Campers, boat owners and people with small gardens want to grill for two to four people on an ordinary outdoor table, then carry the grill away in one piece. They need a portable propane tabletop gas grill with a lid, lit without matches.

It burns the common disposable 465 g propane cylinder: 98 mm across, 197 mm high, 9 N when full, with a CGA 600 valve (1 in-20 UNEF). The cylinder may not lie flat, because its valve must stay above the liquid. The grill has to work in the middle of a table as well as at the edge.

It lives outdoors in rain, heat and fat, and is stowed damp. Once packed, no feet may stick out to snag luggage. The lid must stay open by itself and stay shut while the grill is carried. Fat must end up in something that can be taken out and emptied.

The maker is a small sheet-metal firm. Its presses can form shapes no deeper than about 30 mm.

| Target or limit | Value |
|---|---|
| Yearly volume | 15,000 |
| Packed size, gas supply taken off | at most 550 wide x 370 deep x 330 high, mm |
| Mass without cylinder | at most 11 kg |
| Cooking area | at least 850 cm² |
| Headroom over the middle of the cooking area, lid shut | at least 100 mm |
| Load on the cooking surface | a 50 N pan, 100 mm across |
| Heat input on high | 2.5 to 3.5 kW |
| Fat held before emptying | at least 0.25 litre |
| Force to undo the lid's fastening | 15 to 40 N |
| Handles | can be held bare-handed while the grill is hot |

**Design reasoning**

**What the loads are**

The grill will weigh about 9 kg, or 90 N. With a 50 N pan and a 9 N cylinder the legs carry about 150 N. The worst case is the pan at the rear, 84 mm behind the middle, with the 19 N lid open. The rear feet then carry 75 + (50 x 84 + 19 x 155) / 273 = 101 N, and on an uneven table one leg can take all of that. If the grill is carried level by its lid, the fastening at the front holds 90 x 105 / 264 = 36 N, and the hinges hold the other 54 N. I allow three times that for jolts.

**A body without a deep pressing**

A drawn tub would have no seams, but it would be 139 mm deep and the presses stop at about 30 mm. Five flat plates would put a seam along every edge of the floor. I fold front, floor and back from one sheet, with 50 mm bevels that shed fat towards the floor. Two end walls are spot welded inside its 15 mm side flanges. The folds leave gaps at the floor's corners, where fat would run out; tabs on the ends plug them and are TIG welded tight.

The material is 304 stainless, which stands heat, fat and damp without paint. Body, lid and upstand come to about 0.6 m², or 4.7 kg at 1 mm. At 1.5 mm they would add 2.4 kg and take the grill past 11 kg. Only legs, ledges and small brackets get 1.5 mm.

**A lid that stands open by itself**

A lid hinged at the rear edge of the rim would lie 112 mm behind the body when open. I move the pivots 54 mm forward and 17 mm above the rim, which cuts this to 41 mm. The rear edges of the lid's ends then land on the firebox rim at 90 degrees, with the lid's weight about 50 mm behind the pivots. No stay is needed.

The lid therefore has no back. A fixed upstand fills the space, sloped at 45 degrees. Its farthest corner, rounded by the bend, is 72.4 mm from the pivot and the lid's rear lip sweeps at 81.6 mm, so they clear by 9 mm. Fumes leave through the gap of about 20 mm between them.

**Fire, air and fat**

A 0.97 mm jet at 27.4 mbar passes 0.82 x 0.74 mm² x 54 m/s = 33 cm³/s of propane, which is 3.1 kW. The burner is a 25 mm tube with two rows of 47 ports and seven more over the top that carry the flame to the rear row. That makes 101 ports of 2 mm, at 9.8 W/mm². One row alone would run at 21 W/mm², above the 7 to 14 I aim for. A turned venturi with a 12 mm throat is welded into the mouth. The tube is screwed down only at its flattened tail, so it can grow through the right-hand wall.

A slotted roof over the burner spreads heat and keeps drips off the ports. Its eaves drain into four gutters, 3 mm deep, with outlets over a drawn cup. The cup slides out forwards once lifted 2 mm over its catch.

**Where the cylinder goes**

The gas inlet is 125 mm above the table, so a 197 mm cylinder cannot hang plumb there. At the table's edge it hangs free. Elsewhere it swings 67 degrees to the rear until its foot rests on the table, with the valve end 23 degrees up.

Laid much flatter, it would bring liquid to the valve. A folded 2.5 mm stop on the control box's rear side therefore catches it at 70 degrees, which leaves 3 degrees of play. The cylinder's side reaches 49 - 33 = 16 mm nearer the grill than the regulator's. The stop's edge takes up 13 mm of that, so the bare regulator still screws in past it. Towards the front the control box itself stands 4 mm in the cylinder's way.

The regulator must therefore lock at any slant. I put the jet in the tip of the regulator's own stem, so the M10 x 1 thread that the user turns seals nothing, and a thin nut locks it. A jet fixed in the grill would need a gas-tight joint remade at every outing. The regulator also has to come off: with it on, the grill is 569 mm wide.

**Spark, and keeping heat from hands and igniter**

A 1.5 V module would spark continuously while gas reaches the electrode, but its cell is limited to 54 °C. The control box may get much hotter, and the cell could then burst. I choose a piezo igniter rated for 150 °C, which needs no battery but gives one spark a press. The gap is 4 mm, in the mouth of a small channel that traps gas from seven ports.

The control box has no back and stands on 2 mm mica, with 8 mm open along its bottom edge for cool air.

The handles are two phenolic knobs on the lid's ends, for lifting and carrying. A top handle would use up the packed height. The knobs sit over the grill's middle, so it hangs level. With them 75 mm farther forward it would hang tail-down, and could twist free and fall. The price is that the lid takes 180 / 105 = 1.7 times the force to lift. Each knob is seated on the rim of a vented steel cup, 18 mm off the wall, and its flange leaves 3 mm for air.

**Legs that vanish**

Fixed legs would snag. Each leg swings on a brass bush and splays 30 degrees. The top of its flange bears under the floor, 19 mm outboard of the pivot, so weight presses it open: 101 x 48.5 / 19 = 258 N at the stop. Folded, it lies flat under the floor, held by a wave washer.

**Making and buying**

- Large sheets are blanked and pierced in dies, then folded on the brake. This asks for one thickness, inside radii of 1 t and reliefs at the corners.
- Legs, runners, rails and small brackets come from progressive dies.
- The cup and knob spacers are drawn once, 24 and 18 mm deep.
- Twenty-seven 5 mm rods are welded into two rails in a jig.
- Bushes and hood spacers are headed, the venturi is turned and the knobs are compression moulded.
- Regulator, jet, igniter, electrode, latch, mica and fasteners are bought.

**Order of assembly**

1. Weld ledges and collector to the ends, then supports, runners, cup holder, ends and upstand to the body.
2. Rivet on the latch and fit the legs.
3. Screw in the burner bracket. Enter the burner mouth first, tilted 13 degrees, and screw down its tail.
4. Weld the cylinder's stop to the control box. Fit the electrode from outside, then the control box on its gaskets.
5. Hang the lid, tighten the pivots with it shut, and set the latch to pull 200 N.
6. Put in roof, grid and cup, screw on the igniter's cap with its button, and screw in the regulator.

**Check against the brief**

- Volume: the processes suit 15,000 a year; cycle times are to be tested.
- Packed size: met. It is 500 over the left knob and the cylinder's stop, 329 over the latch and 289 high with legs folded.
- Mass: met by estimate at 9.3 kg; to be weighed.
- Cooking area: met. Between the ledges' lips, which stand above the rods, it is 350 x 268 mm = 938 cm².
- Headroom: met, 116 mm.
- Pan load: met by calculation in rods and rails; the ledges and leg stops are to be tested. Towards the sides only five rods share it, and 10 N x 268 / 4 on a 5 mm rod gives 55 MPa. With the pan against one rail, that rail takes 41 N and sees about 26 MPa. At 550 °C, 304 still has a proof stress of about 90 MPa.
- Heat input: met by calculation, 3.1 kW.
- Fat: met, 0.37 litre brimful.
- Fastening force: missed. The latch passes dead centre by 1.2 mm, so it frees at 200 x 1.2 / 37 = 6.5 N and shuts at about 10 N. Even at its rated 300 N it would free at 10 N. The pull itself holds the lever down, but a snag could free it, so the latch needs a sprung catch that lets go at 15 to 40 N. The catch's spring and the slope of its nose have still to be worked out and tried.
- Handles: missed by estimate, and to be tested. I estimate 130 to 155 °C at the knob's seat with the wall at 220 °C, and the grip is only 7.5 mm of phenolic away. The knobs need mica seats and longer stand-offs, sized by the grip's temperature, at some cost in packed width.

Weak spots:

- The igniter is rated for 150 °C. After a long run on high with the lid shut I expect 50 to 71 °C, and perhaps 140 °C if the wall reaches 280 °C. It must be measured on the first samples, and they must also show how surely a single spark lights the gas.
- A full cylinder laid back has little height between liquid and valve, if any. The liquid's level has still to be worked out from the cylinder's inner volume; if it reaches the valve, the inlet must sit higher, so that the cylinder lies steeper. This also needs a test in summer heat, when the liquid swells, with the cylinder against its stop and the valve end only 20 degrees up.
- The floor between the gutters is flat and keeps a film of fat. Fat that runs into the roof's slots drops there too, mostly outside the 80 mm drain, and not all of it reaches the cup. The floor needs a fall towards drain or gutters, whose depth is not yet settled.

The model that follows still lacks three changes, the latch's sprung catch, the knobs' cooler seats and the floor's fall, and each of them holds up its release.

design.py (build123d, millimetres) builds the pieces and their assembly, and ends with product, the parts list, where each made piece names the folder of its shop programs. Its other words: bodies: what moves as one, the first standing still; joins: how the copies of a body hold; joints: a tree, each at 0 in the pose drawn; after: joints that move first; holds_by: the pair that keeps a setting, or hand, or load; lifted: off the floor for this move; stops: copies that meet at the end of a range; springs: their two ends; cables: drawn only; order: each copy with the way it comes from, and how far; show: about six seconds of the product at work; comes_out: pulls right out; carries: the load of its use; yearly: how many are made in a year; spec: the ratings, loads, sizes and flows of such a product; turn: leaves its place by turning. Part 1 of 2:

FILE: design.py
from math import atan2, cos, degrees, pi, radians, sin, tan

from build123d import *


# Sheet: every bend has an inside radius of one thickness
T = 1
RELIEF = 0.5  # straight metal that sets a bend free of its neighbours
SETBACK = 2 * T + RELIEF  # from a flange's outer face to the edge of its plate
LAP = 15  # spot-welded flanges
CORNER = 3  # free corners
CLOSE = 1.3  # a box's walls widen by this to close its corners

# Firebox; heights count from the underside of its floor
FLOOR_Z = 54
HALF_W, HALF_D, BOX_H, BEVEL, RIM = 203, 159, 139, 50, 12
END_X = HALF_W - T  # outer face of the ends
WALL_X = END_X - T  # their inner face
RIM_Z = FLOOR_Z + BOX_H
VENTS, VENT_PITCH, VENT_W, VENT_L, VENT_X, VENT_Z = 15, 10, 6, 30, 115, 87
DRAIN_W, DRAIN_R = 80, 10
GUTTER_L, GUTTER_W, GUTTER_H, GUTTER_R, GUTTER_X, GUTTER_Y = 164, 24, 3, 6, 88, 64  # under the diffuser's eaves
OUTLET, OUTLET_X, OUTLET_Y = (40, 10), 29, 60  # from each gutter into the cup
SEAM, PLUG_FLOOR, PLUG_BEVEL = 0.2, 3, 8  # the ends' tabs that plug the floor's corners
LIP_H, LIP_L, LEDGE_W = 24, 246, 26
LEDGE_T, LEDGE_Z, LEDGE_L, LEDGE_LAP, LEDGE_STOP = 1.5, 124, 293, (258, 26), 11
TAB_W, TAB_Y, TAB_PLAY = 10, 137, 0.4  # tabs that locate a ledge in its end

# Upstand and hood; the hood's heights count from the rim, as it lies shut
UPSTAND_X, UPSTAND_D, UPSTAND_KNEE, CHEEK_FLANGE = 194, 62, 30, 5
CHEEK_X = UPSTAND_X - T
HOOD_H, HOOD_LIP, HOOD_TOP, HOOD_OPEN = 112, 40, 163, 90
HINGE_Y, HINGE_Z = 105, 17
HOOD_BACK = HINGE_Y + HINGE_Z  # so the open hood lies flat on the rim
SILL_Y, SILL_L, SILL_W = -25, 186, 19  # flanges that the shut hood rests on
HEEL_Z, HEEL_L, HEEL_W = 65, 60, 6.5  # flanges that the open hood rests on
KNOB_Y, KNOB_Z = 0, 35  # over the grill's middle, so that it hangs level
KNOB_L, KNOB_GAP, KNOB_FLANGE_D, KNOB_NECK_D, KNOB_GRIP_D, KNOB_FACE_D = 38, 3, 64, 43, 47, 27
KNOB_RIM_Z, KNOB_NECK_Z, KNOB_GRIP_Z, KNOB_WIDEST_Z = 5, 11, 16, 24
KNOB_BORE, KNOB_BORE_Z, KNOB_CORE, KNOB_BOSS, KNOB_CAP, KNOB_LAND, DRAFT = 36, 9, 28, 15, 6, 4, 1.5
INSERT_AF, INSERT_GROOVE, INSERT_L, INSERT_THREAD = 8, 7, 14, 12
STAND_D, STAND_H, STAND_T, STAND_R, STAND_VENTS, STAND_VENT_D = 32, 18, 0.8, 3.2, 8, 9  # the knob spacer, a vented cup
KEYS, KEY_D, KEY_L, KEY_PLAY = 4, 4.5, 4.5, 0.25  # the knob's keys in its rim
KEY_ANGLE = 180 / STAND_VENTS

# Screws and pivots
SCREW_D, SCREW_PITCH, SCREW_HOLE, WIDE_HOLE, NUT_H, LOCK_T, RIVET_HOLE = 5, 0.8, 5.5, 6.5, 5, 1.2, 3.2  # M5 and 3 mm rivets
CLINCH_M4, CLINCH_M5 = 5.4, 6.4  # holes for self-clinching nuts
BUSH_FLANGE_D, BUSH_FLANGE_T, SPACER_D, SPACER_L = 18, 1.5, 14, 7.5
BUSH_D, BUSH_L, PIVOT_HOLE = 8, 2.2, 8.2  # beside a leg, 0.7 is left for the wave washer to press in

# Legs
LEG_T, LEG_W, LEG_FLANGE, SPLAY, LEG_Y, LEG_Z = 1.5, 23, 26, 30, 88, 10
FOLD = 90 + SPLAY

# Grid
ROD_D, ROD_HOLE, ROD_L, ROD_PITCH, RODS, EXTRA_RODS = 5, 5.1, 276, 19, 20, 7
RAIL_L, RAIL_H, RAIL_W, RAIL_Y = 370, 14, 10, 134  # 3 a side clear of the cheeks and the hinge screws
RAIL_LEAD = 4  # chamfers that lead it in between the cheeks
ROD_XS = sorted(ROD_PITCH * (i - (n - 1) / 2) for n in (RODS, EXTRA_RODS) for i in range(n))

# Flame diffuser and its supports
ROOF_L, ROOF_W, ROOF_RISE, ROOF_SKIRT, EAVE_Z = 330, 140, 25, 26, 86
ROOF_SLOTS, ROOF_PITCH, ROOF_SLOT, ROOF_SLOT_ANGLE = 11, 26, (36, 4), 55
SUPPORT_X, SUPPORT_W, SUPPORT_T, SUPPORT_GAP, TONGUE_W, TONGUE_L, TONGUE_Z = 135, 25, 1.5, 1, 6, 10, 76
NOTCH_W, NOTCH_H, NOTCH_SLIDE = 8, 4, 8

# Burner, its bracket, collector and electrode
BURNER_Z, BURNER_D, BURNER_WALL, BURNER_L, TAIL_X, TAIL_L, BURNER_HOLE = 71, 25, 1, 375, -165, 20, 26.2
VENTURI_D, VENTURI_L, VENTURI_LIP, VENTURI_LEAD, BELL_R, THROAT_D, THROAT_L, CONE_D = 22.6, 42, 2, 0.5, 5, 12, 4, 20
PORT_D, PORTS, PORT_PITCH, PORT_START = 2, 47, 5.5, 55
PORT_XS = [PORT_START + i * PORT_PITCH for i in range(PORTS)]
CARRY_ANGLES = [22.5 * i for i in range(-3, 4)]  # ports that carry the flame over the top, from the spark to the rear row
BRACKET_T, BRACKET_W, BRACKET_H, BRACKET_PITCH, BRACKET_DROP = 1.5, 50, 32, 30, 20
TAIL_SCREW_X = TAIL_X + TAIL_L / 2
SHELF_Z = BURNER_Z - BURNER_WALL
COLLECTOR_L, COLLECTOR_W, COLLECTOR_H, COLLECTOR_BACK = 95, 31.5, 30, 23  # its walls keep three spark gaps from the wire
SPARK_GAP, SPARK_TIP, SPARK_BEND, SPARK_WIRE, SPARK_HOLE = 4, 12, 6, 2.5, 10.3
SPARK_Y = -BURNER_D / 2 - SPARK_GAP - SPARK_BEND
CERAMIC_D, CERAMIC_IN, CERAMIC_OUT, COLLAR_D, COLLAR_L, TERMINAL_D, TERMINAL_L = 7, 50, 25, 10, 4, 4, 9
SPARK_PITCH, SPARK_PLATE_W, SPARK_PLATE_T, SPARK_SCREW_HOLE = 15, 12, 1.2, 4.3  # collar and screw together aim the bent tip
TAG_D, TAG_W, TAG_T, TAG_BEND, TAG_H = 8, 4.8, 0.5, 9, 10

# Control box; places on it count from its middle
CONTROL_Y, CONTROL_L, CONTROL_H, CONTROL_D = -30, 116, 86, 47
GASKET_T, DRAUGHT = 2, 6  # cool air rises between firebox and igniter, through a gap in the box's bottom
EAR_W, EAR_H, EAR_R, EAR_Z = 26, 76, 5, 3.5
CONTROL_PITCH, CONTROL_ROWS = 144, (35, -9)
AIR_Y, AIR_SLOTS, AIR_PITCH, AIR_SLOT, AIR_ROWS = -21.5, 6, 7.8, (3.5, 31), 34
CONTROL_X = END_X + GASKET_T + CONTROL_D  # its outer face
IGNITER_X, IGNITER_Z, IGNITER_THREAD, IGNITER_HOLE = 31, 13, 18, 18.5
CAP_D, CAP_L, CAP_LIP, RING_T, BUTTON_D, BUTTON_L, BUTTON_TRAVEL = 28, 21, 2, 2.5, 17, 9, 6
MODULE, MODULE_Y, NECK_L, PIN_L, SPARK_PIN, EARTH_PIN = (24, 44, 34), -8, 11, 7, -10, -22
SPRING_D, SPRING_L, SPRING_Z = 4, 16, 6  # the button's return spring, and its seat in the neck
LEAD_BEND, LEAD_CLEAR = 11, 15  # the leads' loops, and their distance from the stem's axis

# Gas train: the jet sits in the regulator's own stem, so the thread that the user turns seals nothing
INLET_PLATE, INLET_T, INLET_HOLE = (48, 78), 2.5, 11
WELD_NUT_AF, WELD_NUT_H, WELD_NUT_HOLE, WELD_NUT_PILOT = 17, 8, 12.5, 1.15  # DIN 929
STEM_THREAD, STEM_PITCH, STEM_THREAD_L, STEM_NOSE_D, STEM_TIP, GAS_BORE = 10, 1, 17, 8.5, 77, 3  # M10 x 1 of the regulator
JET_THREAD, JET_PITCH, JET_THREAD_L, JET_TAP_L, JET_BORE = 6, 0.75, 4.5, 7, 0.97  # M6 x 0.75 of the jet
STEM_L, STEM_D, PANEL_NUT_AF, PANEL_NUT_H, REGULATOR_TILT = 41, 11, 14, 3, 20
REGULATOR_SWING = REGULATOR_TILT + 67  # to the rear, where the foot of a 465 g cylinder rests on the table
CYLINDER_THREAD, CYLINDER_PITCH, SOCKET_MOUTH, SOCKET_FLOOR = 25.4, 1.27, -21, -9  # CGA 600 inlet, 1 in-20 UNEF
SPINDLE_D, DIAL_D, DIAL_SKIRT_D, DIAL_Z, DIAL_TOP, DIAL_PUSH, DIAL_TURN = 8, 30, 50, 29, 50, 2, 270

# Cylinder stop: it catches a cylinder that is laid too flat, and clears the bare regulator
CYLINDER_D, STOP_SLANT, STOP_OUT, STOP_NECK = 98, 70, 9, (12, -5)
STOP_T, STOP_L, STOP_H, STOP_W = 2.5, 68, 60, 40
STOP_CHORD = ((CYLINDER_D / 2) ** 2 - (PANEL_NUT_H + STEM_PITCH + STEM_L - STOP_OUT) ** 2) ** 0.5  # half the cylinder's width at the stop's edge
STOP_X = CONTROL_Y + CONTROL_L / 2  # the control box's rear side, from the inlet's axis
STOP_Y = (STOP_CHORD + STOP_T - STOP_X * cos(radians(STOP_SLANT))) / sin(radians(STOP_SLANT))

# Grease cup; heights count down from the firebox's floor
TRAY_W, TRAY_D, TRAY_H = 188, 152, 38  # its holder
CUP_W, CUP_H, CUP_DROP, CUP_PLAY = 114, 24, 33, 0.75
CUP_D, CUP_R, CUP_FOOT_R = 146, 7, 4
DIMPLE_R, DIMPLE_H, DIMPLE_Y, SILL_DROP, CUP_HEADROOM, CUP_TILT = 6, 2, -61, 0.25, 3, 1  # its catch behind the window's sill
RUNNER_L, RUNNER_W = 144, 12
PULL_W, PULL_D, PULL_Z, PULL_TAB, PULL_LIP, PULL_ANGLE = 134, 10, 14, (96, 10), 10, 55

# Toggle latch: x runs up from the lever's pivot, z out from the wall
LATCH_Z, LATCH_W, LATCH_TOP, LATCH_TIP = 129, 40, 8, -35
LATCH_RIVETS = [(-5, -13), (-5, 13), (-26, 0)]
LEVER_W, LEVER_Z, LEVER_R, LEVER_L, LEVER_PIN = 14, 6.6, 4.8, 37, 2.5
LOOP_WIRE, LOOP_W, LOOP_X, LOOP_Z, HOOK_X = 2.5, 21, -9, 5.4, 24  # the loop lies 1.2 past dead centre
LEVER_OPEN, LOOP_OPEN, LOOP_HOOKED = 60, 90, 47
KEEPER_X, KEEPER_H, HOOK_W, HOOK_H, HOOK_R = 20, 16, 13, 10, 5
KEEPER_SCREWS = [(KEEPER_X, -13), (KEEPER_X, 13)]
KEEPER_THREAD, KEEPER_HOLE, KEEPER_NUT_H, KEEPER_SET = 4, 4.5, 4.6, 1.5  # M4, in slots that set the latch's pull

BOX_PROFILE = [(RIM - HALF_D, BOX_H), (-HALF_D, BOX_H), (-HALF_D, BEVEL), (BEVEL - HALF_D, 0),
               (HALF_D - BEVEL, 0), (HALF_D, BEVEL), (HALF_D, BOX_H), (HALF_D - RIM, BOX_H)]
HOOD_PROFILE = [(HOOD_BACK, HOOD_H - LAP), (HOOD_BACK, HOOD_H), (HOOD_BACK - HOOD_TOP, HOOD_H),
                (-HALF_D, HOOD_LIP), (-HALF_D, 0), (LAP - HALF_D, 0)]
UPSTAND_H = UPSTAND_KNEE + UPSTAND_D
UPSTAND_PROFILE = [(-RIM, 0), (0, 0), (0, UPSTAND_KNEE), (-UPSTAND_D, UPSTAND_H), (-UPSTAND_D, UPSTAND_H - LAP)]
LEG_PIVOTS = [(-LEG_Y, LEG_Z), (LEG_Y, LEG_Z)]
CONTROL_SCREWS = [(s * CONTROL_PITCH / 2, z) for s in (-1, 1) for z in CONTROL_ROWS]
X, Y, Z = Vector(1, 0, 0), Vector(0, 1, 0), Vector(0, 0, 1)
UP, DOWN = (Align.CENTER, Align.CENTER, Align.MIN), (Align.CENTER, Align.CENTER, Align.MAX)


# ---------------------------------------------------------------- sheet-metal features
def ways(points):
    return [(Vector(b) - Vector(a)).normalized() for a, b in zip(points, points[1:])]


def turns(points):
    """The angle, to the left, at each corner of an open line."""
    return [degrees(atan2(a.cross(b).Z, a.dot(b))) for a, b in zip(ways(points), ways(points)[1:])]


def inset(points, depth):
    """An open line, moved to its left."""
    left = [Z.cross(way) for way in ways(points)]
    return [Vector(p) + (m + n) * depth / (1 + m.dot(n)) for p, m, n in zip(points, left[:1] + left, left + left[-1:])]


def section(*points, t=T):
    """Section of a bent sheet: one face runs through the points, and the metal lies to its left."""
    inner = inset(points, t)
    with BuildSketch() as sheet:
        Polygon(*points, *inner[::-1], align=None)
        for a, b, turn in zip(points[1:], inner[1:], turns(points)):
            for corner, radius in zip((a, b), (2 * t, t) if turn > 0 else (t, 2 * t)):
                fillet(sheet.vertices().sort_by_distance(corner)[0], radius)
    return sheet.sketch


def flange(middle, inward, up, length, height, mitres=(0, 0), spread=0, corner=0, angle=90, t=T):
    """A flange on a plate's edge. middle lies where their outer faces would meet; inward points into the plate."""
    root = 2 * t * tan(radians(angle / 2)) + RELIEF
    rise, half = Vector(-cos(radians(angle)), sin(radians(angle))), length / 2 + spread
    with BuildPart() as leaf:
        with BuildSketch(Plane.YZ):
            add(section(rise * root, (0, 0), (root, 0), t=t))
        extrude(amount=length / 2, both=True)
        with BuildSketch(Plane.XY.rotated((180 - angle, 0, 0))) as face:
            Polygon((-half, root), (half, root), (half - mitres[1], height), (mitres[0] - half, height), align=None)
            if corner:
                fillet(face.vertices().group_by(Axis.Y)[-1], corner)
        extrude(amount=-t)
    return Plane(middle, x_dir=inward.cross(up), z_dir=up).location * leaf.part


def wrapper(profile, half_width, relief=RELIEF):
    """A sheet folded to a profile, with mitred flanges that lap over the end plates."""
    with BuildPart() as sheet:
        with BuildSketch(Plane.YZ):
            add(section(*profile))
        extrude(amount=half_width - 2 * T - relief, both=True)
        angles = turns(profile)
        clear = [2 * T * tan(radians(a / 2)) + RELIEF for a in angles]
        mitres = [(LAP - SETBACK) * tan(radians(a / 2 if a < 89 else a - 90)) for a in angles]
        for i, (a, b) in enumerate(zip(profile[1:-2], profile[2:-1])):
            a, b = Vector(half_width, *a), Vector(half_width, *b)
            way = (b - a).normalized()
            a, b = a + way * clear[i], b - way * clear[i + 1]
            lap = flange((a + b) / 2, -X, X.cross(way), (b - a).length, LAP, mitres[i:i + 2])
            add([lap, lap.mirror(Plane.YZ)])
    return sheet.part


def holes(places, d, plane=Plane.XY, depth=2 * T):
    """Punches through a sheet that lies on a plane."""
    with BuildPart() as punches:
        with BuildSketch(plane):
            with Locations(*places):
                Circle(d / 2)
        extrude(amount=depth, both=True)
    return punches.part


def latch_plane(height):
    return Plane((0, -HALF_D, height), x_dir=Z, z_dir=-Y)


# ---------------------------------------------------------------- firebox
def floor_corner(floor, bevel):
    """The firebox's profile, so far to each side of the floor's rear corner."""
    corner = Vector(HALF_D - BEVEL, 0)
    return [corner - X * floor, corner, corner + (X + Y).normalized() * bevel]


def firebox_sheet():
    """The wrapper, before its gutters are embossed."""
    with BuildPart() as box:
        add(wrapper(BOX_PROFILE, HALF_W, SEAM))
        with BuildSketch(Plane.XZ.offset(HALF_D)):
            with Locations((-VENT_X, VENT_Z), (VENT_X, VENT_Z)), GridLocations(VENT_PITCH, 0, VENTS, 1):
                SlotOverall(VENT_L, VENT_W, rotation=90)
        extrude(amount=-T, mode=Mode.SUBTRACT)
        with BuildSketch():
            RectangleRounded(DRAIN_W, DRAIN_W, DRAIN_R)
            with GridLocations(2 * OUTLET_X, 2 * OUTLET_Y, 2, 2):
                SlotOverall(*OUTLET)
        extrude(amount=T, mode=Mode.SUBTRACT)
        notch = floor_corner(PLUG_FLOOR, PLUG_BEVEL)
        for s in (-1, 1):
            with BuildSketch(Plane.YZ.offset(s * HALF_W)):
                Polygon(*notch, *inset(notch, SETBACK)[::-1], align=None)
                mirror(about=Plane.YZ)
            extrude(amount=-s * (2 * T + SEAM), mode=Mode.SUBTRACT)
        add(holes(LATCH_RIVETS, RIVET_HOLE, latch_plane(LATCH_Z)), mode=Mode.SUBTRACT)
        add(holes(LEG_PIVOTS, SCREW_HOLE, Plane.YZ, HALF_W), mode=Mode.SUBTRACT)
    return box.part


def make_firebox():
    """Four gutters catch the fat from the diffuser's eaves and the bevels, and lead it to the cup."""
    with BuildPart() as box:
        add(firebox_sheet())
        for rise, mode in ((0, Mode.ADD), (T, Mode.SUBTRACT)):
            with BuildSketch(Plane.XY.offset(rise - GUTTER_H)):
                with GridLocations(2 * GUTTER_X, 2 * GUTTER_Y, 2, 2):
                    RectangleRounded(GUTTER_L, GUTTER_W, GUTTER_R)
            extrude(amount=GUTTER_H, taper=-45, mode=mode)
        with BuildSketch(Plane.XY.offset(-GUTTER_H)):
            with GridLocations(2 * OUTLET_X, 2 * OUTLET_Y, 2, 2):
                SlotOverall(*OUTLET)
        extrude(amount=T, mode=Mode.SUBTRACT)
    return box.part


def firebox_end():
    """What both ends share; z points out of the firebox."""
    with BuildPart() as end:
        with BuildSketch() as plate:
            edge = inset(BOX_PROFILE[1:-1], 2 * T)
            Polygon((edge[0].X, BOX_H - SETBACK), *edge[1:-1], (edge[-1].X, BOX_H - SETBACK), align=None)
            fillet(plate.vertices(), CORNER)
            plug = floor_corner(PLUG_FLOOR - SEAM, PLUG_BEVEL - 2 * T - SEAM)
            with BuildSketch(mode=Mode.PRIVATE) as tab:
                Polygon(*plug, (plug[2].X, LAP), (plug[0].X, LAP), align=None)
                fillet(tab.vertices(), T / 2)
            add([tab.sketch, tab.sketch.mirror(Plane.YZ)])
            with Locations((-TAB_Y, LEDGE_Z - LEDGE_T / 2), (TAB_Y, LEDGE_Z - LEDGE_T / 2)):
                Rectangle(TAB_W + TAB_PLAY, LEDGE_T + TAB_PLAY, mode=Mode.SUBTRACT)
        extrude(amount=-T)
        add(flange((0, BOX_H, 0), -Y, -Z, 2 * (HALF_D - RIM - RELIEF), RIM, corner=T))
        add(holes(LEG_PIVOTS, SCREW_HOLE), mode=Mode.SUBTRACT)
    return end.part


def make_firebox_end_left():
    with BuildPart() as end:
        add(firebox_end())
        add(holes([(s * BRACKET_PITCH / 2, SHELF_Z - BRACKET_DROP) for s in (-1, 1)], SCREW_HOLE), mode=Mode.SUBTRACT)
    return end.part


def make_firebox_end_right():
    with BuildPart() as end:
        add(firebox_end())
        add(holes([(CONTROL_Y + y, BURNER_Z + z) for y, z in CONTROL_SCREWS], SCREW_HOLE), mode=Mode.SUBTRACT)
        add(holes([(0, BURNER_Z + (BURNER_HOLE - BURNER_D) / 2)], BURNER_HOLE), mode=Mode.SUBTRACT)  # the burner lies in it on the jet's axis
        add(holes([(SPARK_Y, BURNER_Z)], SPARK_HOLE), mode=Mode.SUBTRACT)
        add(holes([(SPARK_Y - SPARK_PITCH, BURNER_Z)], KEEPER_HOLE), mode=Mode.SUBTRACT)
    return end.part


def make_ledge():
    """Carries the grid between two stops, and backs the control box's upper screws; x = 0 is the wall that it is welded to."""
    t, setback = LEDGE_T, 2 * LEDGE_T + RELIEF
    with BuildPart() as ledge:
        with BuildSketch():
            with Locations((-LEDGE_W / 2, 0)):
                Rectangle(LEDGE_W - 2 * setback, LEDGE_L - 2 * setback)
            with Locations((T, -TAB_Y), (T, TAB_Y)):
                Rectangle(T + setback, TAB_W, align=(Align.MAX, Align.CENTER))
        extrude(amount=-t)
        add(flange((0, 0, 0), -X, -Z, *LEDGE_LAP, corner=CORNER, t=t))
        add(flange((-LEDGE_W, 0, -t), X, Z, LIP_L, LIP_H + t, corner=t, t=t))
        for s in (-1, 1):
            add(flange((-LEDGE_W / 2, s * LEDGE_L / 2, -t), -s * Y, Z, LEDGE_W - 2 * setback, LEDGE_STOP, corner=t, t=t))
        add(holes([(CONTROL_Y + y, BURNER_Z + z - LEDGE_Z) for y, z in CONTROL_SCREWS if z > 0], WIDE_HOLE, Plane.YZ), mode=Mode.SUBTRACT)
    return ledge.part


def make_upstand():
    return wrapper(UPSTAND_PROFILE, UPSTAND_X)


def make_cheek_right():
    with BuildPart() as cheek:
        with BuildSketch() as plate:
            Polygon(*inset(UPSTAND_PROFILE[1:-1], 2 * T), (-UPSTAND_D, 0), align=None)
            split(bisect_by=Plane.YZ.offset(SETBACK - UPSTAND_D))
            fillet(plate.vertices().group_by(Axis.X)[-1], T)
        extrude(amount=-T)
        post = UPSTAND_H - LAP - RELIEF
        add(flange((-UPSTAND_D, post / 2, 0), X, -Z, post, CHEEK_FLANGE, corner=T))
        add(holes([(HINGE_Y - HALF_D, HINGE_Z)], CLINCH_M5), mode=Mode.SUBTRACT)
    return cheek.part


def make_cheek_left():
    return make_cheek_right().mirror(Plane.XY)

def make_leg_right():
    """Front right and rear left leg, about its pivot; it hangs along -y."""
    edge = LEG_W / 2 - 2 * LEG_T - RELIEF

    def level(x, drop):  # where a level plane below the pivot cuts the splayed leg
        return (x * sin(radians(SPLAY)) - drop) / cos(radians(SPLAY))

    top, foot = level(-LEG_W / 2, LEG_Z), level(-edge, LEG_Z + FLOOR_Z)  # the flange's top is the stop under the floor
    toe = foot - level(LEG_T - LEG_W / 2, LEG_Z + FLOOR_Z)
    with BuildPart() as leg:
        with BuildSketch() as web:
            Polygon((-edge, 0), (-edge, foot), (LEG_W / 2, level(LEG_W / 2, LEG_Z + FLOOR_Z)), (LEG_W / 2, 0), align=None)
            fillet(web.vertices().group_by(Axis.X)[-1].sort_by(Axis.Y)[0], LEG_T)
            Circle(LEG_W / 2)
            Circle(PIVOT_HOLE / 2, mode=Mode.SUBTRACT)
        extrude(amount=LEG_T)
        add(flange((-LEG_W / 2, (top - toe + foot) / 2, LEG_T), X, -Z, top - toe - foot, LEG_FLANGE, spread=toe, corner=LEG_T, t=LEG_T))
    return leg.part


def make_leg_left():
    return make_leg_right().mirror(Plane.YZ)


def make_pivot_bush():
    """Clamped by its screw, so that legs and hood turn on it and not on a thread."""
    with BuildPart() as bush:
        Cylinder(BUSH_D / 2, BUSH_L, align=DOWN)
        Cylinder(BUSH_FLANGE_D / 2, BUSH_FLANGE_T, align=UP)
        fillet(bush.edges().filter_by(GeomType.CIRCLE).group_by(SortBy.RADIUS)[-1], 0.4)
        chamfer(bush.edges().group_by(Axis.Z)[0], 0.25)
        Hole(SCREW_HOLE / 2)
    return bush.part


# ---------------------------------------------------------------- hood
def make_hood():
    with BuildPart() as hood:
        add(wrapper(HOOD_PROFILE, HALF_W))
        with BuildSketch(latch_plane(LATCH_Z - BOX_H)):
            with Locations(*KEEPER_SCREWS):
                SlotOverall(KEEPER_HOLE + 2 * KEEPER_SET, KEEPER_HOLE)
        extrude(amount=-T, mode=Mode.SUBTRACT)
    return hood.part

def make_hood_end_right():
    with BuildPart() as end:
        with BuildSketch() as plate:
            top, slope, lip, _ = inset(HOOD_PROFILE[1:-1], 2 * T)
            back = HOOD_BACK - SETBACK
            Polygon((back, top.Y), slope, lip, (lip.X, SETBACK), (back, SETBACK), align=None)
            fillet(plate.vertices().sort_by_distance((back, 0))[1:], CORNER)
            fillet(plate.vertices().sort_by_distance((back, 0))[0], HINGE_Z - SETBACK)
        extrude(amount=-T)
        add(flange((SILL_Y, 0, 0), Y, -Z, SILL_L, SILL_W, corner=T))
        add(flange((HOOD_BACK, HEEL_Z, 0), -X, -Z, HEEL_L, HEEL_W, corner=T))
        add(holes([(HINGE_Y, HINGE_Z)], PIVOT_HOLE), mode=Mode.SUBTRACT)
        add(holes([(KNOB_Y, KNOB_Z)], SCREW_HOLE), mode=Mode.SUBTRACT)
    return end.part


def make_hood_end_left():
    return make_hood_end_right().mirror(Plane.XY)


def make_hood_spacer():
    with BuildPart() as spacer:
        Cylinder(SPACER_D / 2, SPACER_L, align=UP)
        fillet(spacer.edges().filter_by(GeomType.CIRCLE), 0.5)
        Hole(SCREW_HOLE / 2)
    return spacer.part


def stand_form(less, height=STAND_H):
    """The knob spacer's outer shape, less a wall."""
    with BuildPart() as form:
        with Locations((0, 0, less)):
            Cylinder(STAND_D / 2 - less, height - less, align=UP)
        fillet(form.edges().group_by(Axis.Z)[0], STAND_R - less)
    return form.part


def make_knob_spacer():
    """The knob sits on this cup's rim: only the thin webs between its vents lead heat from the wall."""
    with BuildPart() as spacer:
        add(stand_form(0))
        add(stand_form(STAND_T), mode=Mode.SUBTRACT)
        Hole(SCREW_HOLE / 2)
        with Locations((0, 0, STAND_H / 2)), PolarLocations(STAND_D / 2, STAND_VENTS):
            Cylinder(STAND_VENT_D / 2, KEY_L, rotation=(0, 90, 0), mode=Mode.SUBTRACT)
        with Locations((0, 0, STAND_H)), PolarLocations(STAND_D / 2, KEYS, KEY_ANGLE):
            Cylinder(KEY_D / 2 + KEY_PLAY, KEY_L, rotation=(0, 90, 0), mode=Mode.SUBTRACT)
    return spacer.part


def make_knob_insert():
    with BuildPart() as insert:
        with BuildSketch(Plane.XY.offset(STAND_H)):
            RegularPolygon(INSERT_AF / 2, 6, major_radius=False)
        extrude(amount=INSERT_L)
        with Locations((0, 0, STAND_H + INSERT_L - 4)):  # a groove keys it against pulling out
            Cylinder(INSERT_AF, 2, mode=Mode.SUBTRACT)
            Cylinder(INSERT_GROOVE / 2, 2)
        with Locations((0, 0, STAND_H)):
            Cylinder(SCREW_D / 2, INSERT_THREAD, align=UP, mode=Mode.SUBTRACT)
    return insert.part


def make_knob():
    """z = 0 is the hood's end; air passes under the flange and through the spacer."""
    deep, slope = KNOB_L - KNOB_CAP, tan(radians(DRAFT))
    lean = (deep - STAND_H) * slope
    with BuildPart() as knob:
        with BuildSketch(Plane.XZ) as half:
            with BuildLine():
                widest = (KNOB_GRIP_D / 2, KNOB_WIDEST_Z)
                TangentArc(widest, (KNOB_NECK_D / 2, KNOB_GRIP_Z), tangent=(0, -1))
                TangentArc(widest, (KNOB_FACE_D / 2, KNOB_L), tangent=(0, 1))
                Polyline((KNOB_FACE_D / 2, KNOB_L), (0, KNOB_L), (0, STAND_H), (KNOB_BOSS / 2, STAND_H), (KNOB_BOSS / 2 + lean, deep),
                         (KNOB_CORE / 2 - lean, deep), (KNOB_CORE / 2, STAND_H), (KNOB_BORE / 2 - (STAND_H - KNOB_BORE_Z) * slope, STAND_H),
                         (KNOB_BORE / 2, KNOB_BORE_Z), (KNOB_FLANGE_D / 2 - KNOB_LAND, KNOB_GAP), (KNOB_FLANGE_D / 2, KNOB_GAP),
                         (KNOB_FLANGE_D / 2 - 0.1, KNOB_RIM_Z), (KNOB_NECK_D / 2, KNOB_NECK_Z), (KNOB_NECK_D / 2, KNOB_GRIP_Z))
            make_face()
            fillet(half.vertices().filter_by_position(Axis.Y, deep - 0.1, deep + 0.1), 2)
        revolve(axis=Axis.Z)
        with Locations((0, 0, STAND_H)), PolarLocations(STAND_D / 2 + 0.5, KEYS, KEY_ANGLE):
            Cylinder(KEY_D / 2, KEY_L, rotation=(0, 90, 0))
        add(make_knob_insert(), mode=Mode.SUBTRACT)
        Cylinder(SCREW_D / 2, STAND_H + INSERT_THREAD, align=UP, mode=Mode.SUBTRACT)
    return knob.part


# ---------------------------------------------------------------- grid, diffuser, burner
def make_grid_rail():
    with BuildPart() as rail:
        with BuildSketch(Plane.YZ):
            add(section((RAIL_W, RAIL_H / 2), (0, RAIL_H / 2), (0, -RAIL_H / 2), (RAIL_W, -RAIL_H / 2)))
        extrude(amount=RAIL_L / 2, both=True)
        with BuildSketch() as plan:
            Rectangle(RAIL_L, RAIL_W, align=(Align.CENTER, Align.MIN))
            chamfer(plan.vertices().group_by(Axis.Y)[-1], RAIL_LEAD)
        extrude(amount=RAIL_H, both=True, mode=Mode.INTERSECT)
        add(holes([(x, 0) for x in ROD_XS], ROD_HOLE, Plane.XZ), mode=Mode.SUBTRACT)
    return rail.part


def make_grid_rod():
    with BuildPart() as rod:
        Cylinder(ROD_D / 2, ROD_L)
        chamfer(rod.edges().filter_by(GeomType.CIRCLE), 0.5)
    return rod.part


def make_diffuser():
    """z = 0 is the eaves. Its L-notches drop over the supports' tongues, and lock by a slide to the left."""
    half, seat = ROOF_W / 2, TONGUE_Z - EAVE_Z
    with BuildPart() as roof:
        with BuildSketch(Plane.YZ):
            add(section((half, -ROOF_SKIRT), (half, 0), (0, ROOF_RISE), (-half, 0), (-half, -ROOF_SKIRT)))
        extrude(amount=ROOF_L / 2, both=True)
        for s in (-1, 1):
            with BuildSketch(Plane((0, s * half / 2, ROOF_RISE / 2), x_dir=X, z_dir=(0, s * ROOF_RISE, half))):
                with GridLocations(ROOF_PITCH, 0, ROOF_SLOTS, 1):
                    SlotOverall(*ROOF_SLOT, rotation=-s * ROOF_SLOT_ANGLE)
            extrude(amount=-T, mode=Mode.SUBTRACT)
        with BuildSketch(Plane.XZ) as notches:
            with Locations(*[(s * SUPPORT_X - NOTCH_SLIDE - NOTCH_W / 2, seat) for s in (-1, 1)]):
                Rectangle(NOTCH_W, ROOF_SKIRT, align=(Align.MIN, Align.MAX))
                Rectangle(NOTCH_W + NOTCH_SLIDE, NOTCH_H, align=(Align.MIN, Align.MAX))
            fillet(notches.vertices(), T / 2)
        extrude(amount=half, both=True, mode=Mode.SUBTRACT)
    return roof.part


def make_diffuser_support():
    """Stands at the inner side of a gutter, and lets the fat pass; y = 0 is its outer face."""
    t, top = SUPPORT_T, TONGUE_Z - T + GUTTER_H
    with BuildPart() as support:
        with BuildSketch(Plane.XZ) as post:
            with Locations((0, top / 2)):
                Rectangle(SUPPORT_W, top - 2 * (2 * t + RELIEF))
            fillet(post.vertices().group_by(Axis.Y)[-1], CORNER)
        extrude(amount=t)
        add(flange((0, 0, 0), Z, -Y, SUPPORT_W, LAP, corner=CORNER, t=t))
        add(flange((0, -t, top), -Z, Y, TONGUE_W, TONGUE_L, corner=t, t=t))
    return support.part


def make_burner():
    """From the flat tail along +x."""
    round_x, tail_w = TAIL_L + 1.2 * BURNER_D, pi * (BURNER_D - BURNER_WALL) / 2 + BURNER_WALL
    with BuildPart() as tube:
        with BuildSketch(Plane.YZ):
            SlotOverall(tail_w, 2 * BURNER_WALL)
        extrude(amount=TAIL_L)
        for less, mode in ((0, Mode.ADD), (2 * BURNER_WALL - 0.05, Mode.SUBTRACT)):
            with BuildSketch(Plane.YZ.offset(TAIL_L)):
                SlotOverall(tail_w - less, 2 * BURNER_WALL - less)
            with BuildSketch(Plane.YZ.offset(round_x)):
                SlotOverall(BURNER_D - less + 0.02, BURNER_D - less)
            loft(mode=mode)
        with BuildSketch(Plane.YZ.offset(round_x)):
            Circle(BURNER_D / 2)
            Circle(BURNER_D / 2 - BURNER_WALL, mode=Mode.SUBTRACT)
        extrude(amount=BURNER_L - round_x)
        add(holes([(x, 0) for x in PORT_XS], PORT_D, Plane.XZ, BURNER_D), mode=Mode.SUBTRACT)
        with Locations(*[Location((PORT_XS[-1], 0, 0), (angle, 0, 0)) for angle in CARRY_ANGLES]):
            Cylinder(PORT_D / 2, BURNER_D, align=UP, mode=Mode.SUBTRACT)
        add(holes([(TAIL_L / 2, 0)], SCREW_HOLE), mode=Mode.SUBTRACT)
    return tube.part


def make_venturi():
    """Bell mouth, throat and diverging cone; its lip seats on the tube's end, z = 0."""
    throat, end = VENTURI_LIP - BELL_R, VENTURI_LIP - VENTURI_L
    with BuildPart() as venturi:
        with BuildSketch(Plane.XZ) as half:
            with BuildLine():
                Polyline((THROAT_D / 2, throat), (THROAT_D / 2, throat - THROAT_L), (CONE_D / 2, end), (VENTURI_D / 2, end),
                         (VENTURI_D / 2, 0), (BURNER_D / 2, 0), (BURNER_D / 2, VENTURI_LIP), (THROAT_D / 2 + BELL_R, VENTURI_LIP))
                TangentArc((THROAT_D / 2, throat), (THROAT_D / 2 + BELL_R, VENTURI_LIP), tangent=(0, 1))
            make_face()
            chamfer(half.vertices().sort_by_distance((VENTURI_D / 2, end))[0], VENTURI_LEAD)
        revolve(axis=Axis.Z)
    return venturi.part


def make_burner_bracket():
    """x = 0 is the left wall, z = 0 the top of the shelf."""
    reach, setback = WALL_X + TAIL_X + TAIL_L - T, 2 * BRACKET_T + RELIEF
    with BuildPart() as bracket:
        with BuildSketch() as shelf:
            with Locations((setback, 0)):
                Rectangle(reach - setback, BRACKET_W, align=(Align.MIN, Align.CENTER))
            fillet(shelf.vertices().group_by(Axis.X)[-1], CORNER)
        extrude(amount=-BRACKET_T)
        add(flange((0, 0, 0), X, -Z, BRACKET_W, BRACKET_H, corner=CORNER, t=BRACKET_T))
        add(holes([(WALL_X + TAIL_SCREW_X, 0)], WIDE_HOLE), mode=Mode.SUBTRACT)
        add(holes([(s * BRACKET_PITCH / 2, -BRACKET_DROP) for s in (-1, 1)], SCREW_HOLE, Plane.YZ), mode=Mode.SUBTRACT)
    return bracket.part


def make_collector():
    """A channel round the electrode, open to the burner; x = 0 is the right wall."""
    back, length = -COLLECTOR_BACK, COLLECTOR_L - SETBACK
    with BuildPart() as collector:
        with Locations((-SETBACK, back, 0)):
            Box(length, T, COLLECTOR_H - 2 * SETBACK, align=(Align.MAX, Align.MIN, Align.CENTER))
        for s in (-1, 1):
            add(flange((-SETBACK - length / 2, back, s * COLLECTOR_H / 2), -s * Z, Y, length, COLLECTOR_W, corner=CORNER))
        add(flange((0, back, 0), -X, Y, COLLECTOR_H - 2 * SETBACK, COLLECTOR_W, corner=CORNER))
        add(holes([(0, 0)], SPARK_HOLE, Plane.YZ), mode=Mode.SUBTRACT)
        add(holes([(-SPARK_PITCH, 0)], CLINCH_M4, Plane.YZ), mode=Mode.SUBTRACT)
    return collector.part


# ---------------------------------------------------------------- control box and gas inlet
def make_control_box():
    """z = 0 is the underside of its ears."""
    length, height = CONTROL_L - 2 * SETBACK, CONTROL_H - 2 * SETBACK
    with BuildPart() as box:
        with BuildSketch(Plane.XY.offset(CONTROL_D)):
            Rectangle(length, height)
            with Locations((AIR_Y, 0)), GridLocations(AIR_PITCH, AIR_ROWS, AIR_SLOTS, 2):
                SlotOverall(AIR_SLOT[1], AIR_SLOT[0], rotation=90, mode=Mode.SUBTRACT)
            with Locations((-CONTROL_Y, 0)):
                Circle(INLET_HOLE / 2, mode=Mode.SUBTRACT)
        extrude(amount=-T)
        for s in (-1, 1):
            add(flange((0, s * CONTROL_H / 2, CONTROL_D), -s * Y, -Z, length, CONTROL_D - DRAUGHT * (s < 0), spread=CLOSE))
            add(flange((s * CONTROL_L / 2, 0, CONTROL_D), -s * X, -Z, height, CONTROL_D - SETBACK, spread=CLOSE))
            add(flange((s * (CONTROL_L / 2 - T), EAR_Z, 0), Z, s * X, EAR_H, EAR_W + T, corner=EAR_R))
        add(holes(CONTROL_SCREWS, SCREW_HOLE), mode=Mode.SUBTRACT)
        add(holes([(IGNITER_Z, IGNITER_X)], IGNITER_HOLE, Plane.YZ.offset(-CONTROL_L / 2)), mode=Mode.SUBTRACT)
    return box.part


def make_cylinder_stop():
    """Its outer edge lies along a cylinder swung too far back; x = 0 is the control box's rear side, z = 0 its outer face."""
    with BuildPart() as stop:
        with BuildSketch():
            add(section((STOP_L, -STOP_L / tan(radians(STOP_SLANT))), (0, 0), (0, -STOP_H), t=STOP_T))
        extrude(amount=STOP_W, both=True)
        with BuildSketch(Plane.XZ) as plan:
            Polygon((0, -STOP_W), (STOP_L, -STOP_W), (STOP_L, STOP_OUT), (STOP_NECK[0], STOP_OUT), STOP_NECK, (0, STOP_NECK[1]), align=None)
            fillet(plan.vertices().filter_by_position(Axis.X, 1, STOP_L + 1), CORNER)
        extrude(amount=STOP_L, both=True, mode=Mode.INTERSECT)
    return stop.part


def make_inlet_plate():
    """Stiffens the box's side, and carries the weld nut that the regulator screws into."""
    with BuildPart() as plate:
        with BuildSketch():
            RectangleRounded(*INLET_PLATE, CORNER)
            Circle(WELD_NUT_HOLE / 2, mode=Mode.SUBTRACT)
        extrude(amount=INLET_T)
    return plate.part


# ---------------------------------------------------------------- grease cup
def make_cup_holder():
    """z = 0 is the firebox's floor; it is welded under the gutters."""
    width, depth, height = TRAY_W - 2 * SETBACK, TRAY_D - 2 * SETBACK, TRAY_H - GUTTER_H
    with BuildPart() as holder:
        with Locations((0, 0, -TRAY_H)):
            Box(width, depth, T, align=UP)
        for s in (-1, 1):
            add(flange((0, s * TRAY_D / 2, -TRAY_H), -s * Y, Z, width, height - RELIEF, spread=CLOSE))
            add(flange((s * TRAY_W / 2, 0, -TRAY_H), -s * X, Z, depth, height - SETBACK, spread=CLOSE))
            add(flange((s * (TRAY_W / 2 - T), 0, -GUTTER_H), -Z, s * X, depth, LAP, corner=CORNER))
        with BuildSketch(Plane.XZ):  # a window front and back, so that it fits either way round
            with Locations((0, -CUP_DROP - SILL_DROP)):
                RectangleRounded(CUP_W + 4 * CUP_PLAY, SILL_DROP + CUP_H + CUP_HEADROOM, T, align=(Align.CENTER, Align.MIN))
        extrude(amount=TRAY_D / 2, both=True, mode=Mode.SUBTRACT)
    return holder.part


def make_cup_runner():
    with BuildPart() as runner:
        with BuildSketch(Plane.XZ):
            add(section((LAP, -GUTTER_H), (0, -GUTTER_H), (0, -CUP_DROP), (-RUNNER_W, -CUP_DROP)))
        extrude(amount=RUNNER_L / 2, both=True)
    return runner.part


def cup_form(less, height=CUP_H):
    """The cup's outer shape, less a wall. Its dimple rides in over the sill, and is lifted out."""
    with BuildPart() as form:
        with BuildSketch(Plane.XY.offset(less)):
            RectangleRounded(CUP_W - 2 * less, CUP_D - 2 * less, CUP_R - less)
        extrude(amount=height - less)
        fillet(form.edges().group_by(Axis.Z)[0], CUP_FOOT_R - less)
        with Locations((0, DIMPLE_Y, DIMPLE_R - DIMPLE_H)):
            Sphere(DIMPLE_R - less, rotation=(90, 0, 0))
    return form.part


def make_grease_cup():
    with BuildPart() as cup:
        add(cup_form(0))
        add(cup_form(T), mode=Mode.SUBTRACT)
    return cup.part


def make_cup_pull():
    """y = 0 is the cup's front; its ears stop against the holder."""
    lip_root = 2 * T * tan(radians(PULL_ANGLE / 2)) + RELIEF
    with BuildPart() as pull:
        with BuildSketch():
            Rectangle(PULL_W, PULL_D - lip_root, align=(Align.CENTER, Align.MAX))
            Rectangle(PULL_TAB[0] + 4 * T, 2 * SETBACK, mode=Mode.SUBTRACT)
        extrude(amount=T)
        add(flange((0, 0, 0), -Y, Z, *PULL_TAB, corner=CORNER))
        add(flange((0, -PULL_D, T), Y, -Z, PULL_W, PULL_LIP, (PULL_LIP, PULL_LIP), corner=CORNER, angle=PULL_ANGLE))
    return pull.part


# ---------------------------------------------------------------- bought parts, to their makers' sizes
def make_screw(length, d=SCREW_D, head=9.5, height=3.7):
    """ISO 7045."""
    with BuildPart() as screw:
        Cylinder(d / 2, length, align=DOWN)
        chamfer(screw.edges().group_by(Axis.Z)[0], 0.12 * d)
        Cylinder(head / 2, height, align=UP)
        fillet(screw.edges().group_by(Axis.Z)[-1], 0.4 * d)
        with Locations((0, 0, height)), PolarLocations(0, 2, angular_range=180):
            Box(head / 2, 0.2 * d, 0.4 * d, align=DOWN, mode=Mode.SUBTRACT)
    return screw.part


def make_ring(outside, bore, height):
    with BuildPart() as ring:
        Cylinder(outside / 2, height, align=UP)
        Hole(bore / 2)
    return ring.part


def make_nut(flats, thread, height, collar=0):
    with BuildPart() as nut:
        with BuildSketch():
            RegularPolygon(flats / 2, 6, major_radius=False)
        extrude(amount=height)
        if collar:
            Cylinder(collar / 2, 1, align=UP)
        Hole(thread / 2)
    return nut.part


def make_clinch_nut(thread, shank, body):
    with BuildPart() as nut:
        Cylinder(body / 2, 2, align=UP)
        Cylinder(shank / 2, 0.9, align=DOWN)
        Hole(thread / 2)
    return nut.part


def make_weld_nut():
    with BuildPart() as nut:
        add(make_nut(WELD_NUT_AF, STEM_THREAD, WELD_NUT_H))
        Cylinder(WELD_NUT_HOLE / 2 - 0.1, WELD_NUT_PILOT, align=DOWN)
        Hole(STEM_THREAD / 2)
    return nut.part

def make_gasket():
    with BuildPart() as gasket:
        with BuildSketch():
            with Locations((0, EAR_Z)):
                RectangleRounded(CONTROL_L + 2 * EAR_W - CONTROL_PITCH, EAR_H, EAR_R)
        extrude(amount=GASKET_T)
        add(holes([(0, z) for z in CONTROL_ROWS], SCREW_HOLE), mode=Mode.SUBTRACT)
    return gasket.part


def make_rivet():
    with BuildPart() as rivet:
        with BuildSketch(Plane.XZ):
            with BuildLine():
                Polyline((2.6, 0), (1.5, 0), (1.5, -2 * T), (2.6, -2 * T))
                TangentArc((0, -2 * T - 1.8), (2.6, -2 * T), tangent=(1, 0))
                Line((0, -2 * T - 1.8), (0, 1.8))
                TangentArc((0, 1.8), (2.6, 0), tangent=(1, 0))
            make_face()
        revolve(axis=Axis.Z)
    return rivet.part


def make_jet():
    with BuildPart() as jet:
        with BuildSketch():
            RegularPolygon(3.5, 6, major_radius=False)
        extrude(amount=2.5)
        with Locations((0, 0, 2.5)):
            Cone(3.15, 2.1, 1, align=UP)
        Cylinder(JET_THREAD / 2, JET_THREAD_L, align=DOWN)
        Hole(JET_BORE / 2)
        with Locations((0, 0, 2)):
            Cylinder(1.5, 2 + JET_THREAD_L, align=DOWN, mode=Mode.SUBTRACT)
    return jet.part


def make_regulator():
    """z runs along the dial, the outlet stem along -x."""
    with BuildPart() as body:
        with BuildSketch(Plane.XZ):
            Polygon((0, -28), (2.5, -28), (2.5, SOCKET_FLOOR), (CYLINDER_THREAD / 2, SOCKET_FLOOR), (CYLINDER_THREAD / 2, SOCKET_MOUTH),
                    (14.5, SOCKET_MOUTH), (14.5, -6.5), (28, 6.5), (33, 6.5), (33, 11.5), (31, 11.5), (31, 16.5), (25, 17), (10, 23),
                    (10, DIAL_Z), (0, DIAL_Z), align=None)
        revolve(axis=Axis.Z)
        for d, reach in ((STEM_D + 1.5, 35), (STEM_D, STEM_L), (STEM_THREAD, STEM_L + STEM_THREAD_L), (STEM_NOSE_D, STEM_TIP)):
            with BuildSketch(Plane.YZ):
                Circle(d / 2)
            extrude(amount=-reach)
        for d, depth in ((JET_THREAD, JET_TAP_L), (GAS_BORE, STEM_TIP)):
            with BuildSketch(Plane.YZ.offset(-STEM_TIP)):
                Circle(d / 2)
            extrude(amount=depth, mode=Mode.SUBTRACT)
        Hole(GAS_BORE / 2)
        with Locations((0, 0, -5 - DIAL_PUSH)):
            Cylinder(SPINDLE_D / 2, DIAL_TOP, align=UP, mode=Mode.SUBTRACT)
        with BuildSketch(Plane.XY.offset(16.2)):  # the index that the dial is read against
            with Locations((0, 28.5)):
                RegularPolygon(2.5, 3, rotation=-90)
        extrude(amount=1, mode=Mode.SUBTRACT)
    return body.part


def knurled(d, height, ribs):
    with BuildPart() as grip:
        with BuildSketch():
            Circle(d / 2)
            with PolarLocations(d / 2, ribs):
                Circle(0.8, mode=Mode.SUBTRACT)
        extrude(amount=height)
    return grip.part

def make_dial():
    with BuildPart() as dial:
        with BuildSketch(Plane.XZ):
            Polygon((0, -5), (SPINDLE_D / 2 - 0.02, -5), (SPINDLE_D / 2 - 0.02, DIAL_Z + DIAL_PUSH), (10.5, DIAL_Z + DIAL_PUSH),
                    (10.5, DIAL_Z), (DIAL_SKIRT_D / 2, DIAL_Z), (DIAL_SKIRT_D / 2, DIAL_Z + 3), (DIAL_D / 2, DIAL_Z + 6),
                    (0, DIAL_Z + 6), align=None)
        revolve(axis=Axis.Z)
        with Locations((0, 0, DIAL_Z + 6)):
            add(knurled(DIAL_D, DIAL_TOP - DIAL_Z - 6, 30))
        with Locations((0, 0, DIAL_Z + 2.5)), PolarLocations(DIAL_SKIRT_D / 2, 4):  # ticks: off, low, medium, high
            Box(8, 1, 3, align=UP, mode=Mode.SUBTRACT)
        with Locations((0, 0, DIAL_PUSH)):
            Cylinder(GAS_BORE / 2, 15, mode=Mode.SUBTRACT)
            for turn, port in ((90, 0.2), (180, 0.4), (270, 4)):  # the port widens from low to high
                Box(SPINDLE_D, SPINDLE_D, port, rotation=(0, 0, 135 - turn), align=(Align.MIN, Align.MIN, Align.CENTER), mode=Mode.SUBTRACT)
    return dial.part


def make_igniter():
    """z = 0 is the panel's outer face; the piezo and its striker are inside."""
    with BuildPart() as module:
        with Locations((0, MODULE_Y, -T)):
            Box(*MODULE, align=DOWN)
        fillet(module.edges().filter_by(Axis.Z), CORNER)
        with Locations((0, 0, -T)):
            Cylinder(IGNITER_THREAD / 2, NECK_L + T, align=UP)
        with Locations((0, 0, SPRING_Z)):
            Cylinder(SPRING_D / 2 + 0.25, NECK_L, align=UP, mode=Mode.SUBTRACT)
        with Locations((0, SPARK_PIN, -T - MODULE[2]), (0, EARTH_PIN, -T - MODULE[2])):
            Cylinder(1.2, PIN_L, align=DOWN)
    return module.part


def make_igniter_cap():
    with BuildPart() as cap:
        with Locations((0, 0, RING_T)):
            add(knurled(CAP_D, CAP_L, 28))
            Cylinder(IGNITER_THREAD / 2, NECK_L - RING_T, align=UP, mode=Mode.SUBTRACT)
        with Locations((0, 0, NECK_L)):
            Cylinder(BUTTON_D / 2 + 1.6, RING_T + CAP_L - CAP_LIP - NECK_L, align=UP, mode=Mode.SUBTRACT)
        Hole(BUTTON_D / 2 + 0.1)
    return cap.part


def make_igniter_button():
    """Its spring stands in the neck; pressed home, its rim meets the neck, and the striker has tripped."""
    rim = NECK_L + BUTTON_TRAVEL
    with BuildPart() as button:
        with Locations((0, 0, rim)):
            Cylinder(BUTTON_D / 2, RING_T + CAP_L + BUTTON_L - rim, align=UP)
            chamfer(button.edges().group_by(Axis.Z)[-1], 2.5)
            Cylinder(BUTTON_D / 2 + 1.4, RING_T + CAP_L - CAP_LIP - rim, align=UP)
            Cylinder(SPRING_D / 2 + 0.25, SPRING_Z + SPRING_L - rim, align=UP, mode=Mode.SUBTRACT)
    return button.part


def make_electrode_bracket():
    """z = 0 is its outer face; the wire points to +z and bends over to -x."""
    with BuildPart() as bracket:
        with BuildSketch():
            SlotCenterToCenter(SPARK_PITCH, SPARK_PLATE_W)
        extrude(amount=SPARK_PLATE_T)
        add(holes([(-SPARK_PITCH / 2, 0)], CERAMIC_D + 0.04), mode=Mode.SUBTRACT)
        add(holes([(SPARK_PITCH / 2, 0)], SPARK_SCREW_HOLE), mode=Mode.SUBTRACT)
    return Pos(SPARK_PITCH / 2, 0) * bracket.part


def make_electrode_ceramic():
    with BuildPart() as ceramic:
        with Locations((0, 0, -CERAMIC_OUT)):
            Cylinder(CERAMIC_D / 2, CERAMIC_OUT + CERAMIC_IN, align=UP)
        chamfer(ceramic.edges().filter_by(GeomType.CIRCLE), 0.5)
        with Locations((0, 0, SPARK_PLATE_T)):
            Cylinder(COLLAR_D / 2, COLLAR_L, align=UP)
        Hole(SPARK_WIRE / 2)
    return ceramic.part


def make_electrode_wire():
    top = CERAMIC_IN + SPARK_TIP - SPARK_WIRE / 2
    with BuildPart() as wire:
        with BuildLine():
            FilletPolyline((0, 0, -CERAMIC_OUT), (0, 0, top), (-SPARK_BEND, 0, top), radius=1.2 * SPARK_WIRE)
        with BuildSketch(Plane.XY.offset(-CERAMIC_OUT)):
            Circle(SPARK_WIRE / 2)
        sweep()
        with Locations((0, 0, -CERAMIC_OUT)):
            Cylinder(TERMINAL_D / 2, TERMINAL_L, align=DOWN)
        chamfer(wire.edges().group_by(Axis.Z)[0], 0.5)
    return wire.part


def make_earth_tag():
    """Its tab stands off the wall, for a push-on receptacle."""
    with BuildPart() as tag:
        with BuildSketch(Plane.YZ):
            add(section((-TAG_BEND, TAG_H), (-TAG_BEND, 0), (0, 0), t=TAG_T))
        extrude(amount=TAG_W / 2, both=True)
        Cylinder(TAG_D / 2, TAG_T, align=UP)
        Hole(SPARK_SCREW_HOLE / 2)
    return tag.part


def make_latch_base():
    ear, inside = LEVER_R - T - 0.3, LEVER_W / 2 - T - 0.15
    with BuildPart() as base:
        with BuildSketch() as shield:
            with BuildLine():
                Polyline((0, LATCH_W / 2), (LATCH_TOP, LATCH_W / 2), (LATCH_TOP, 0))
                TangentArc((0, LATCH_W / 2), (LATCH_TIP, 0), tangent=(-1, 0))
                mirror(about=Plane.XZ)
            make_face()
            fillet(shield.vertices().group_by(Axis.X)[-1].filter_by(lambda v: abs(v.Y) > 1), CORNER)
        extrude(amount=T)
        for s in (-1, 1):
            with BuildSketch(Plane.XZ.offset(s * inside)):
                with Locations((0, LEVER_Z)):
                    Circle(ear)
                    Rectangle(2 * ear, LEVER_Z, align=(Align.CENTER, Align.MAX))
            extrude(amount=-s * T)
        add(holes([(0, LEVER_Z)], LEVER_PIN, Plane.XZ, LEVER_W / 2 + 0.5))
        add(holes(LATCH_RIVETS, RIVET_HOLE), mode=Mode.SUBTRACT)
    return base.part


def make_latch_lever():
    top, tail = LEVER_Z + LEVER_R, -0.62 * LEVER_L
    with BuildPart() as lever:
        with BuildSketch(Plane.XZ):  # the flanges, whose heels stop on the base
            with Locations((0, LEVER_Z)):
                Circle(LEVER_R)
            Polygon((0, top), (tail, top - 2), (tail, top - 4), (LOOP_X - 5, T), (LOOP_X, T), (0, LEVER_Z - LEVER_R), align=None)
        extrude(amount=LEVER_W / 2, both=True)
        with BuildSketch(Plane.XZ):
            Polygon((LEVER_R, top), (-2, top + 1), (-2, top - T - 0.2), (tail - 1, top - 2 - T), (tail - 1, 0), (LEVER_R, 0), align=None)
        extrude(amount=LEVER_W / 2 - T, both=True, mode=Mode.SUBTRACT)
        with BuildSketch(Plane((tail, 0, top - 2), x_dir=(1, 0, 0.05), z_dir=(-0.05, 0, 1))) as tab:  # finger tab
            Polygon((0.5, LEVER_W / 2), (-7, LEVER_W / 2), (-LEVER_L - tail - 1, 0), (-7, -LEVER_W / 2), (0.5, -LEVER_W / 2), align=None)
            fillet(tab.vertices().sort_by(Axis.X)[:3], CORNER)
        extrude(amount=-T)
        add(holes([(0, LEVER_Z)], LEVER_PIN + 0.1, Plane.XZ, LEVER_W), mode=Mode.SUBTRACT)
        add(holes([(LOOP_X, LOOP_Z)], LOOP_WIRE + 0.1, Plane.XZ, LEVER_W), mode=Mode.SUBTRACT)
    return lever.part


def make_latch_loop():
    y, bar, end = (LOOP_W - LOOP_WIRE) / 2, HOOK_X + LOOP_WIRE / 2, LEVER_W / 2 - T
    with BuildPart() as loop:
        with BuildLine(Plane.XY.offset(LOOP_Z)):
            FilletPolyline((LOOP_X, -end), (LOOP_X, -y), (bar, -y), (bar, y), (LOOP_X, y), (LOOP_X, end), radius=0.8 * LOOP_WIRE)
        with BuildSketch(Plane.XZ.offset(end)):
            with Locations((LOOP_X, LOOP_Z)):
                Circle(LOOP_WIRE / 2)
        sweep()
    return loop.part


def make_keeper():
    with BuildPart() as keeper:
        with BuildSketch(Plane.XZ):  # the hook curls over the loop's bar
            add(section((HOOK_X, T), (HOOK_X, LOOP_Z + 1.5), (HOOK_X + 2.5, LOOP_Z + 4)))
        extrude(amount=HOOK_W / 2, both=True)
        with BuildSketch(Plane.YZ):
            RectangleRounded(HOOK_W, 2 * HOOK_H, HOOK_R)
        extrude(amount=2 * HOOK_X, mode=Mode.INTERSECT)
        with BuildSketch():
            with Locations((KEEPER_X, 0)):
                RectangleRounded(KEEPER_H, LATCH_W, 5)
        extrude(amount=T)
        add(holes(KEEPER_SCREWS, KEEPER_HOLE), mode=Mode.SUBTRACT)
    return keeper.part
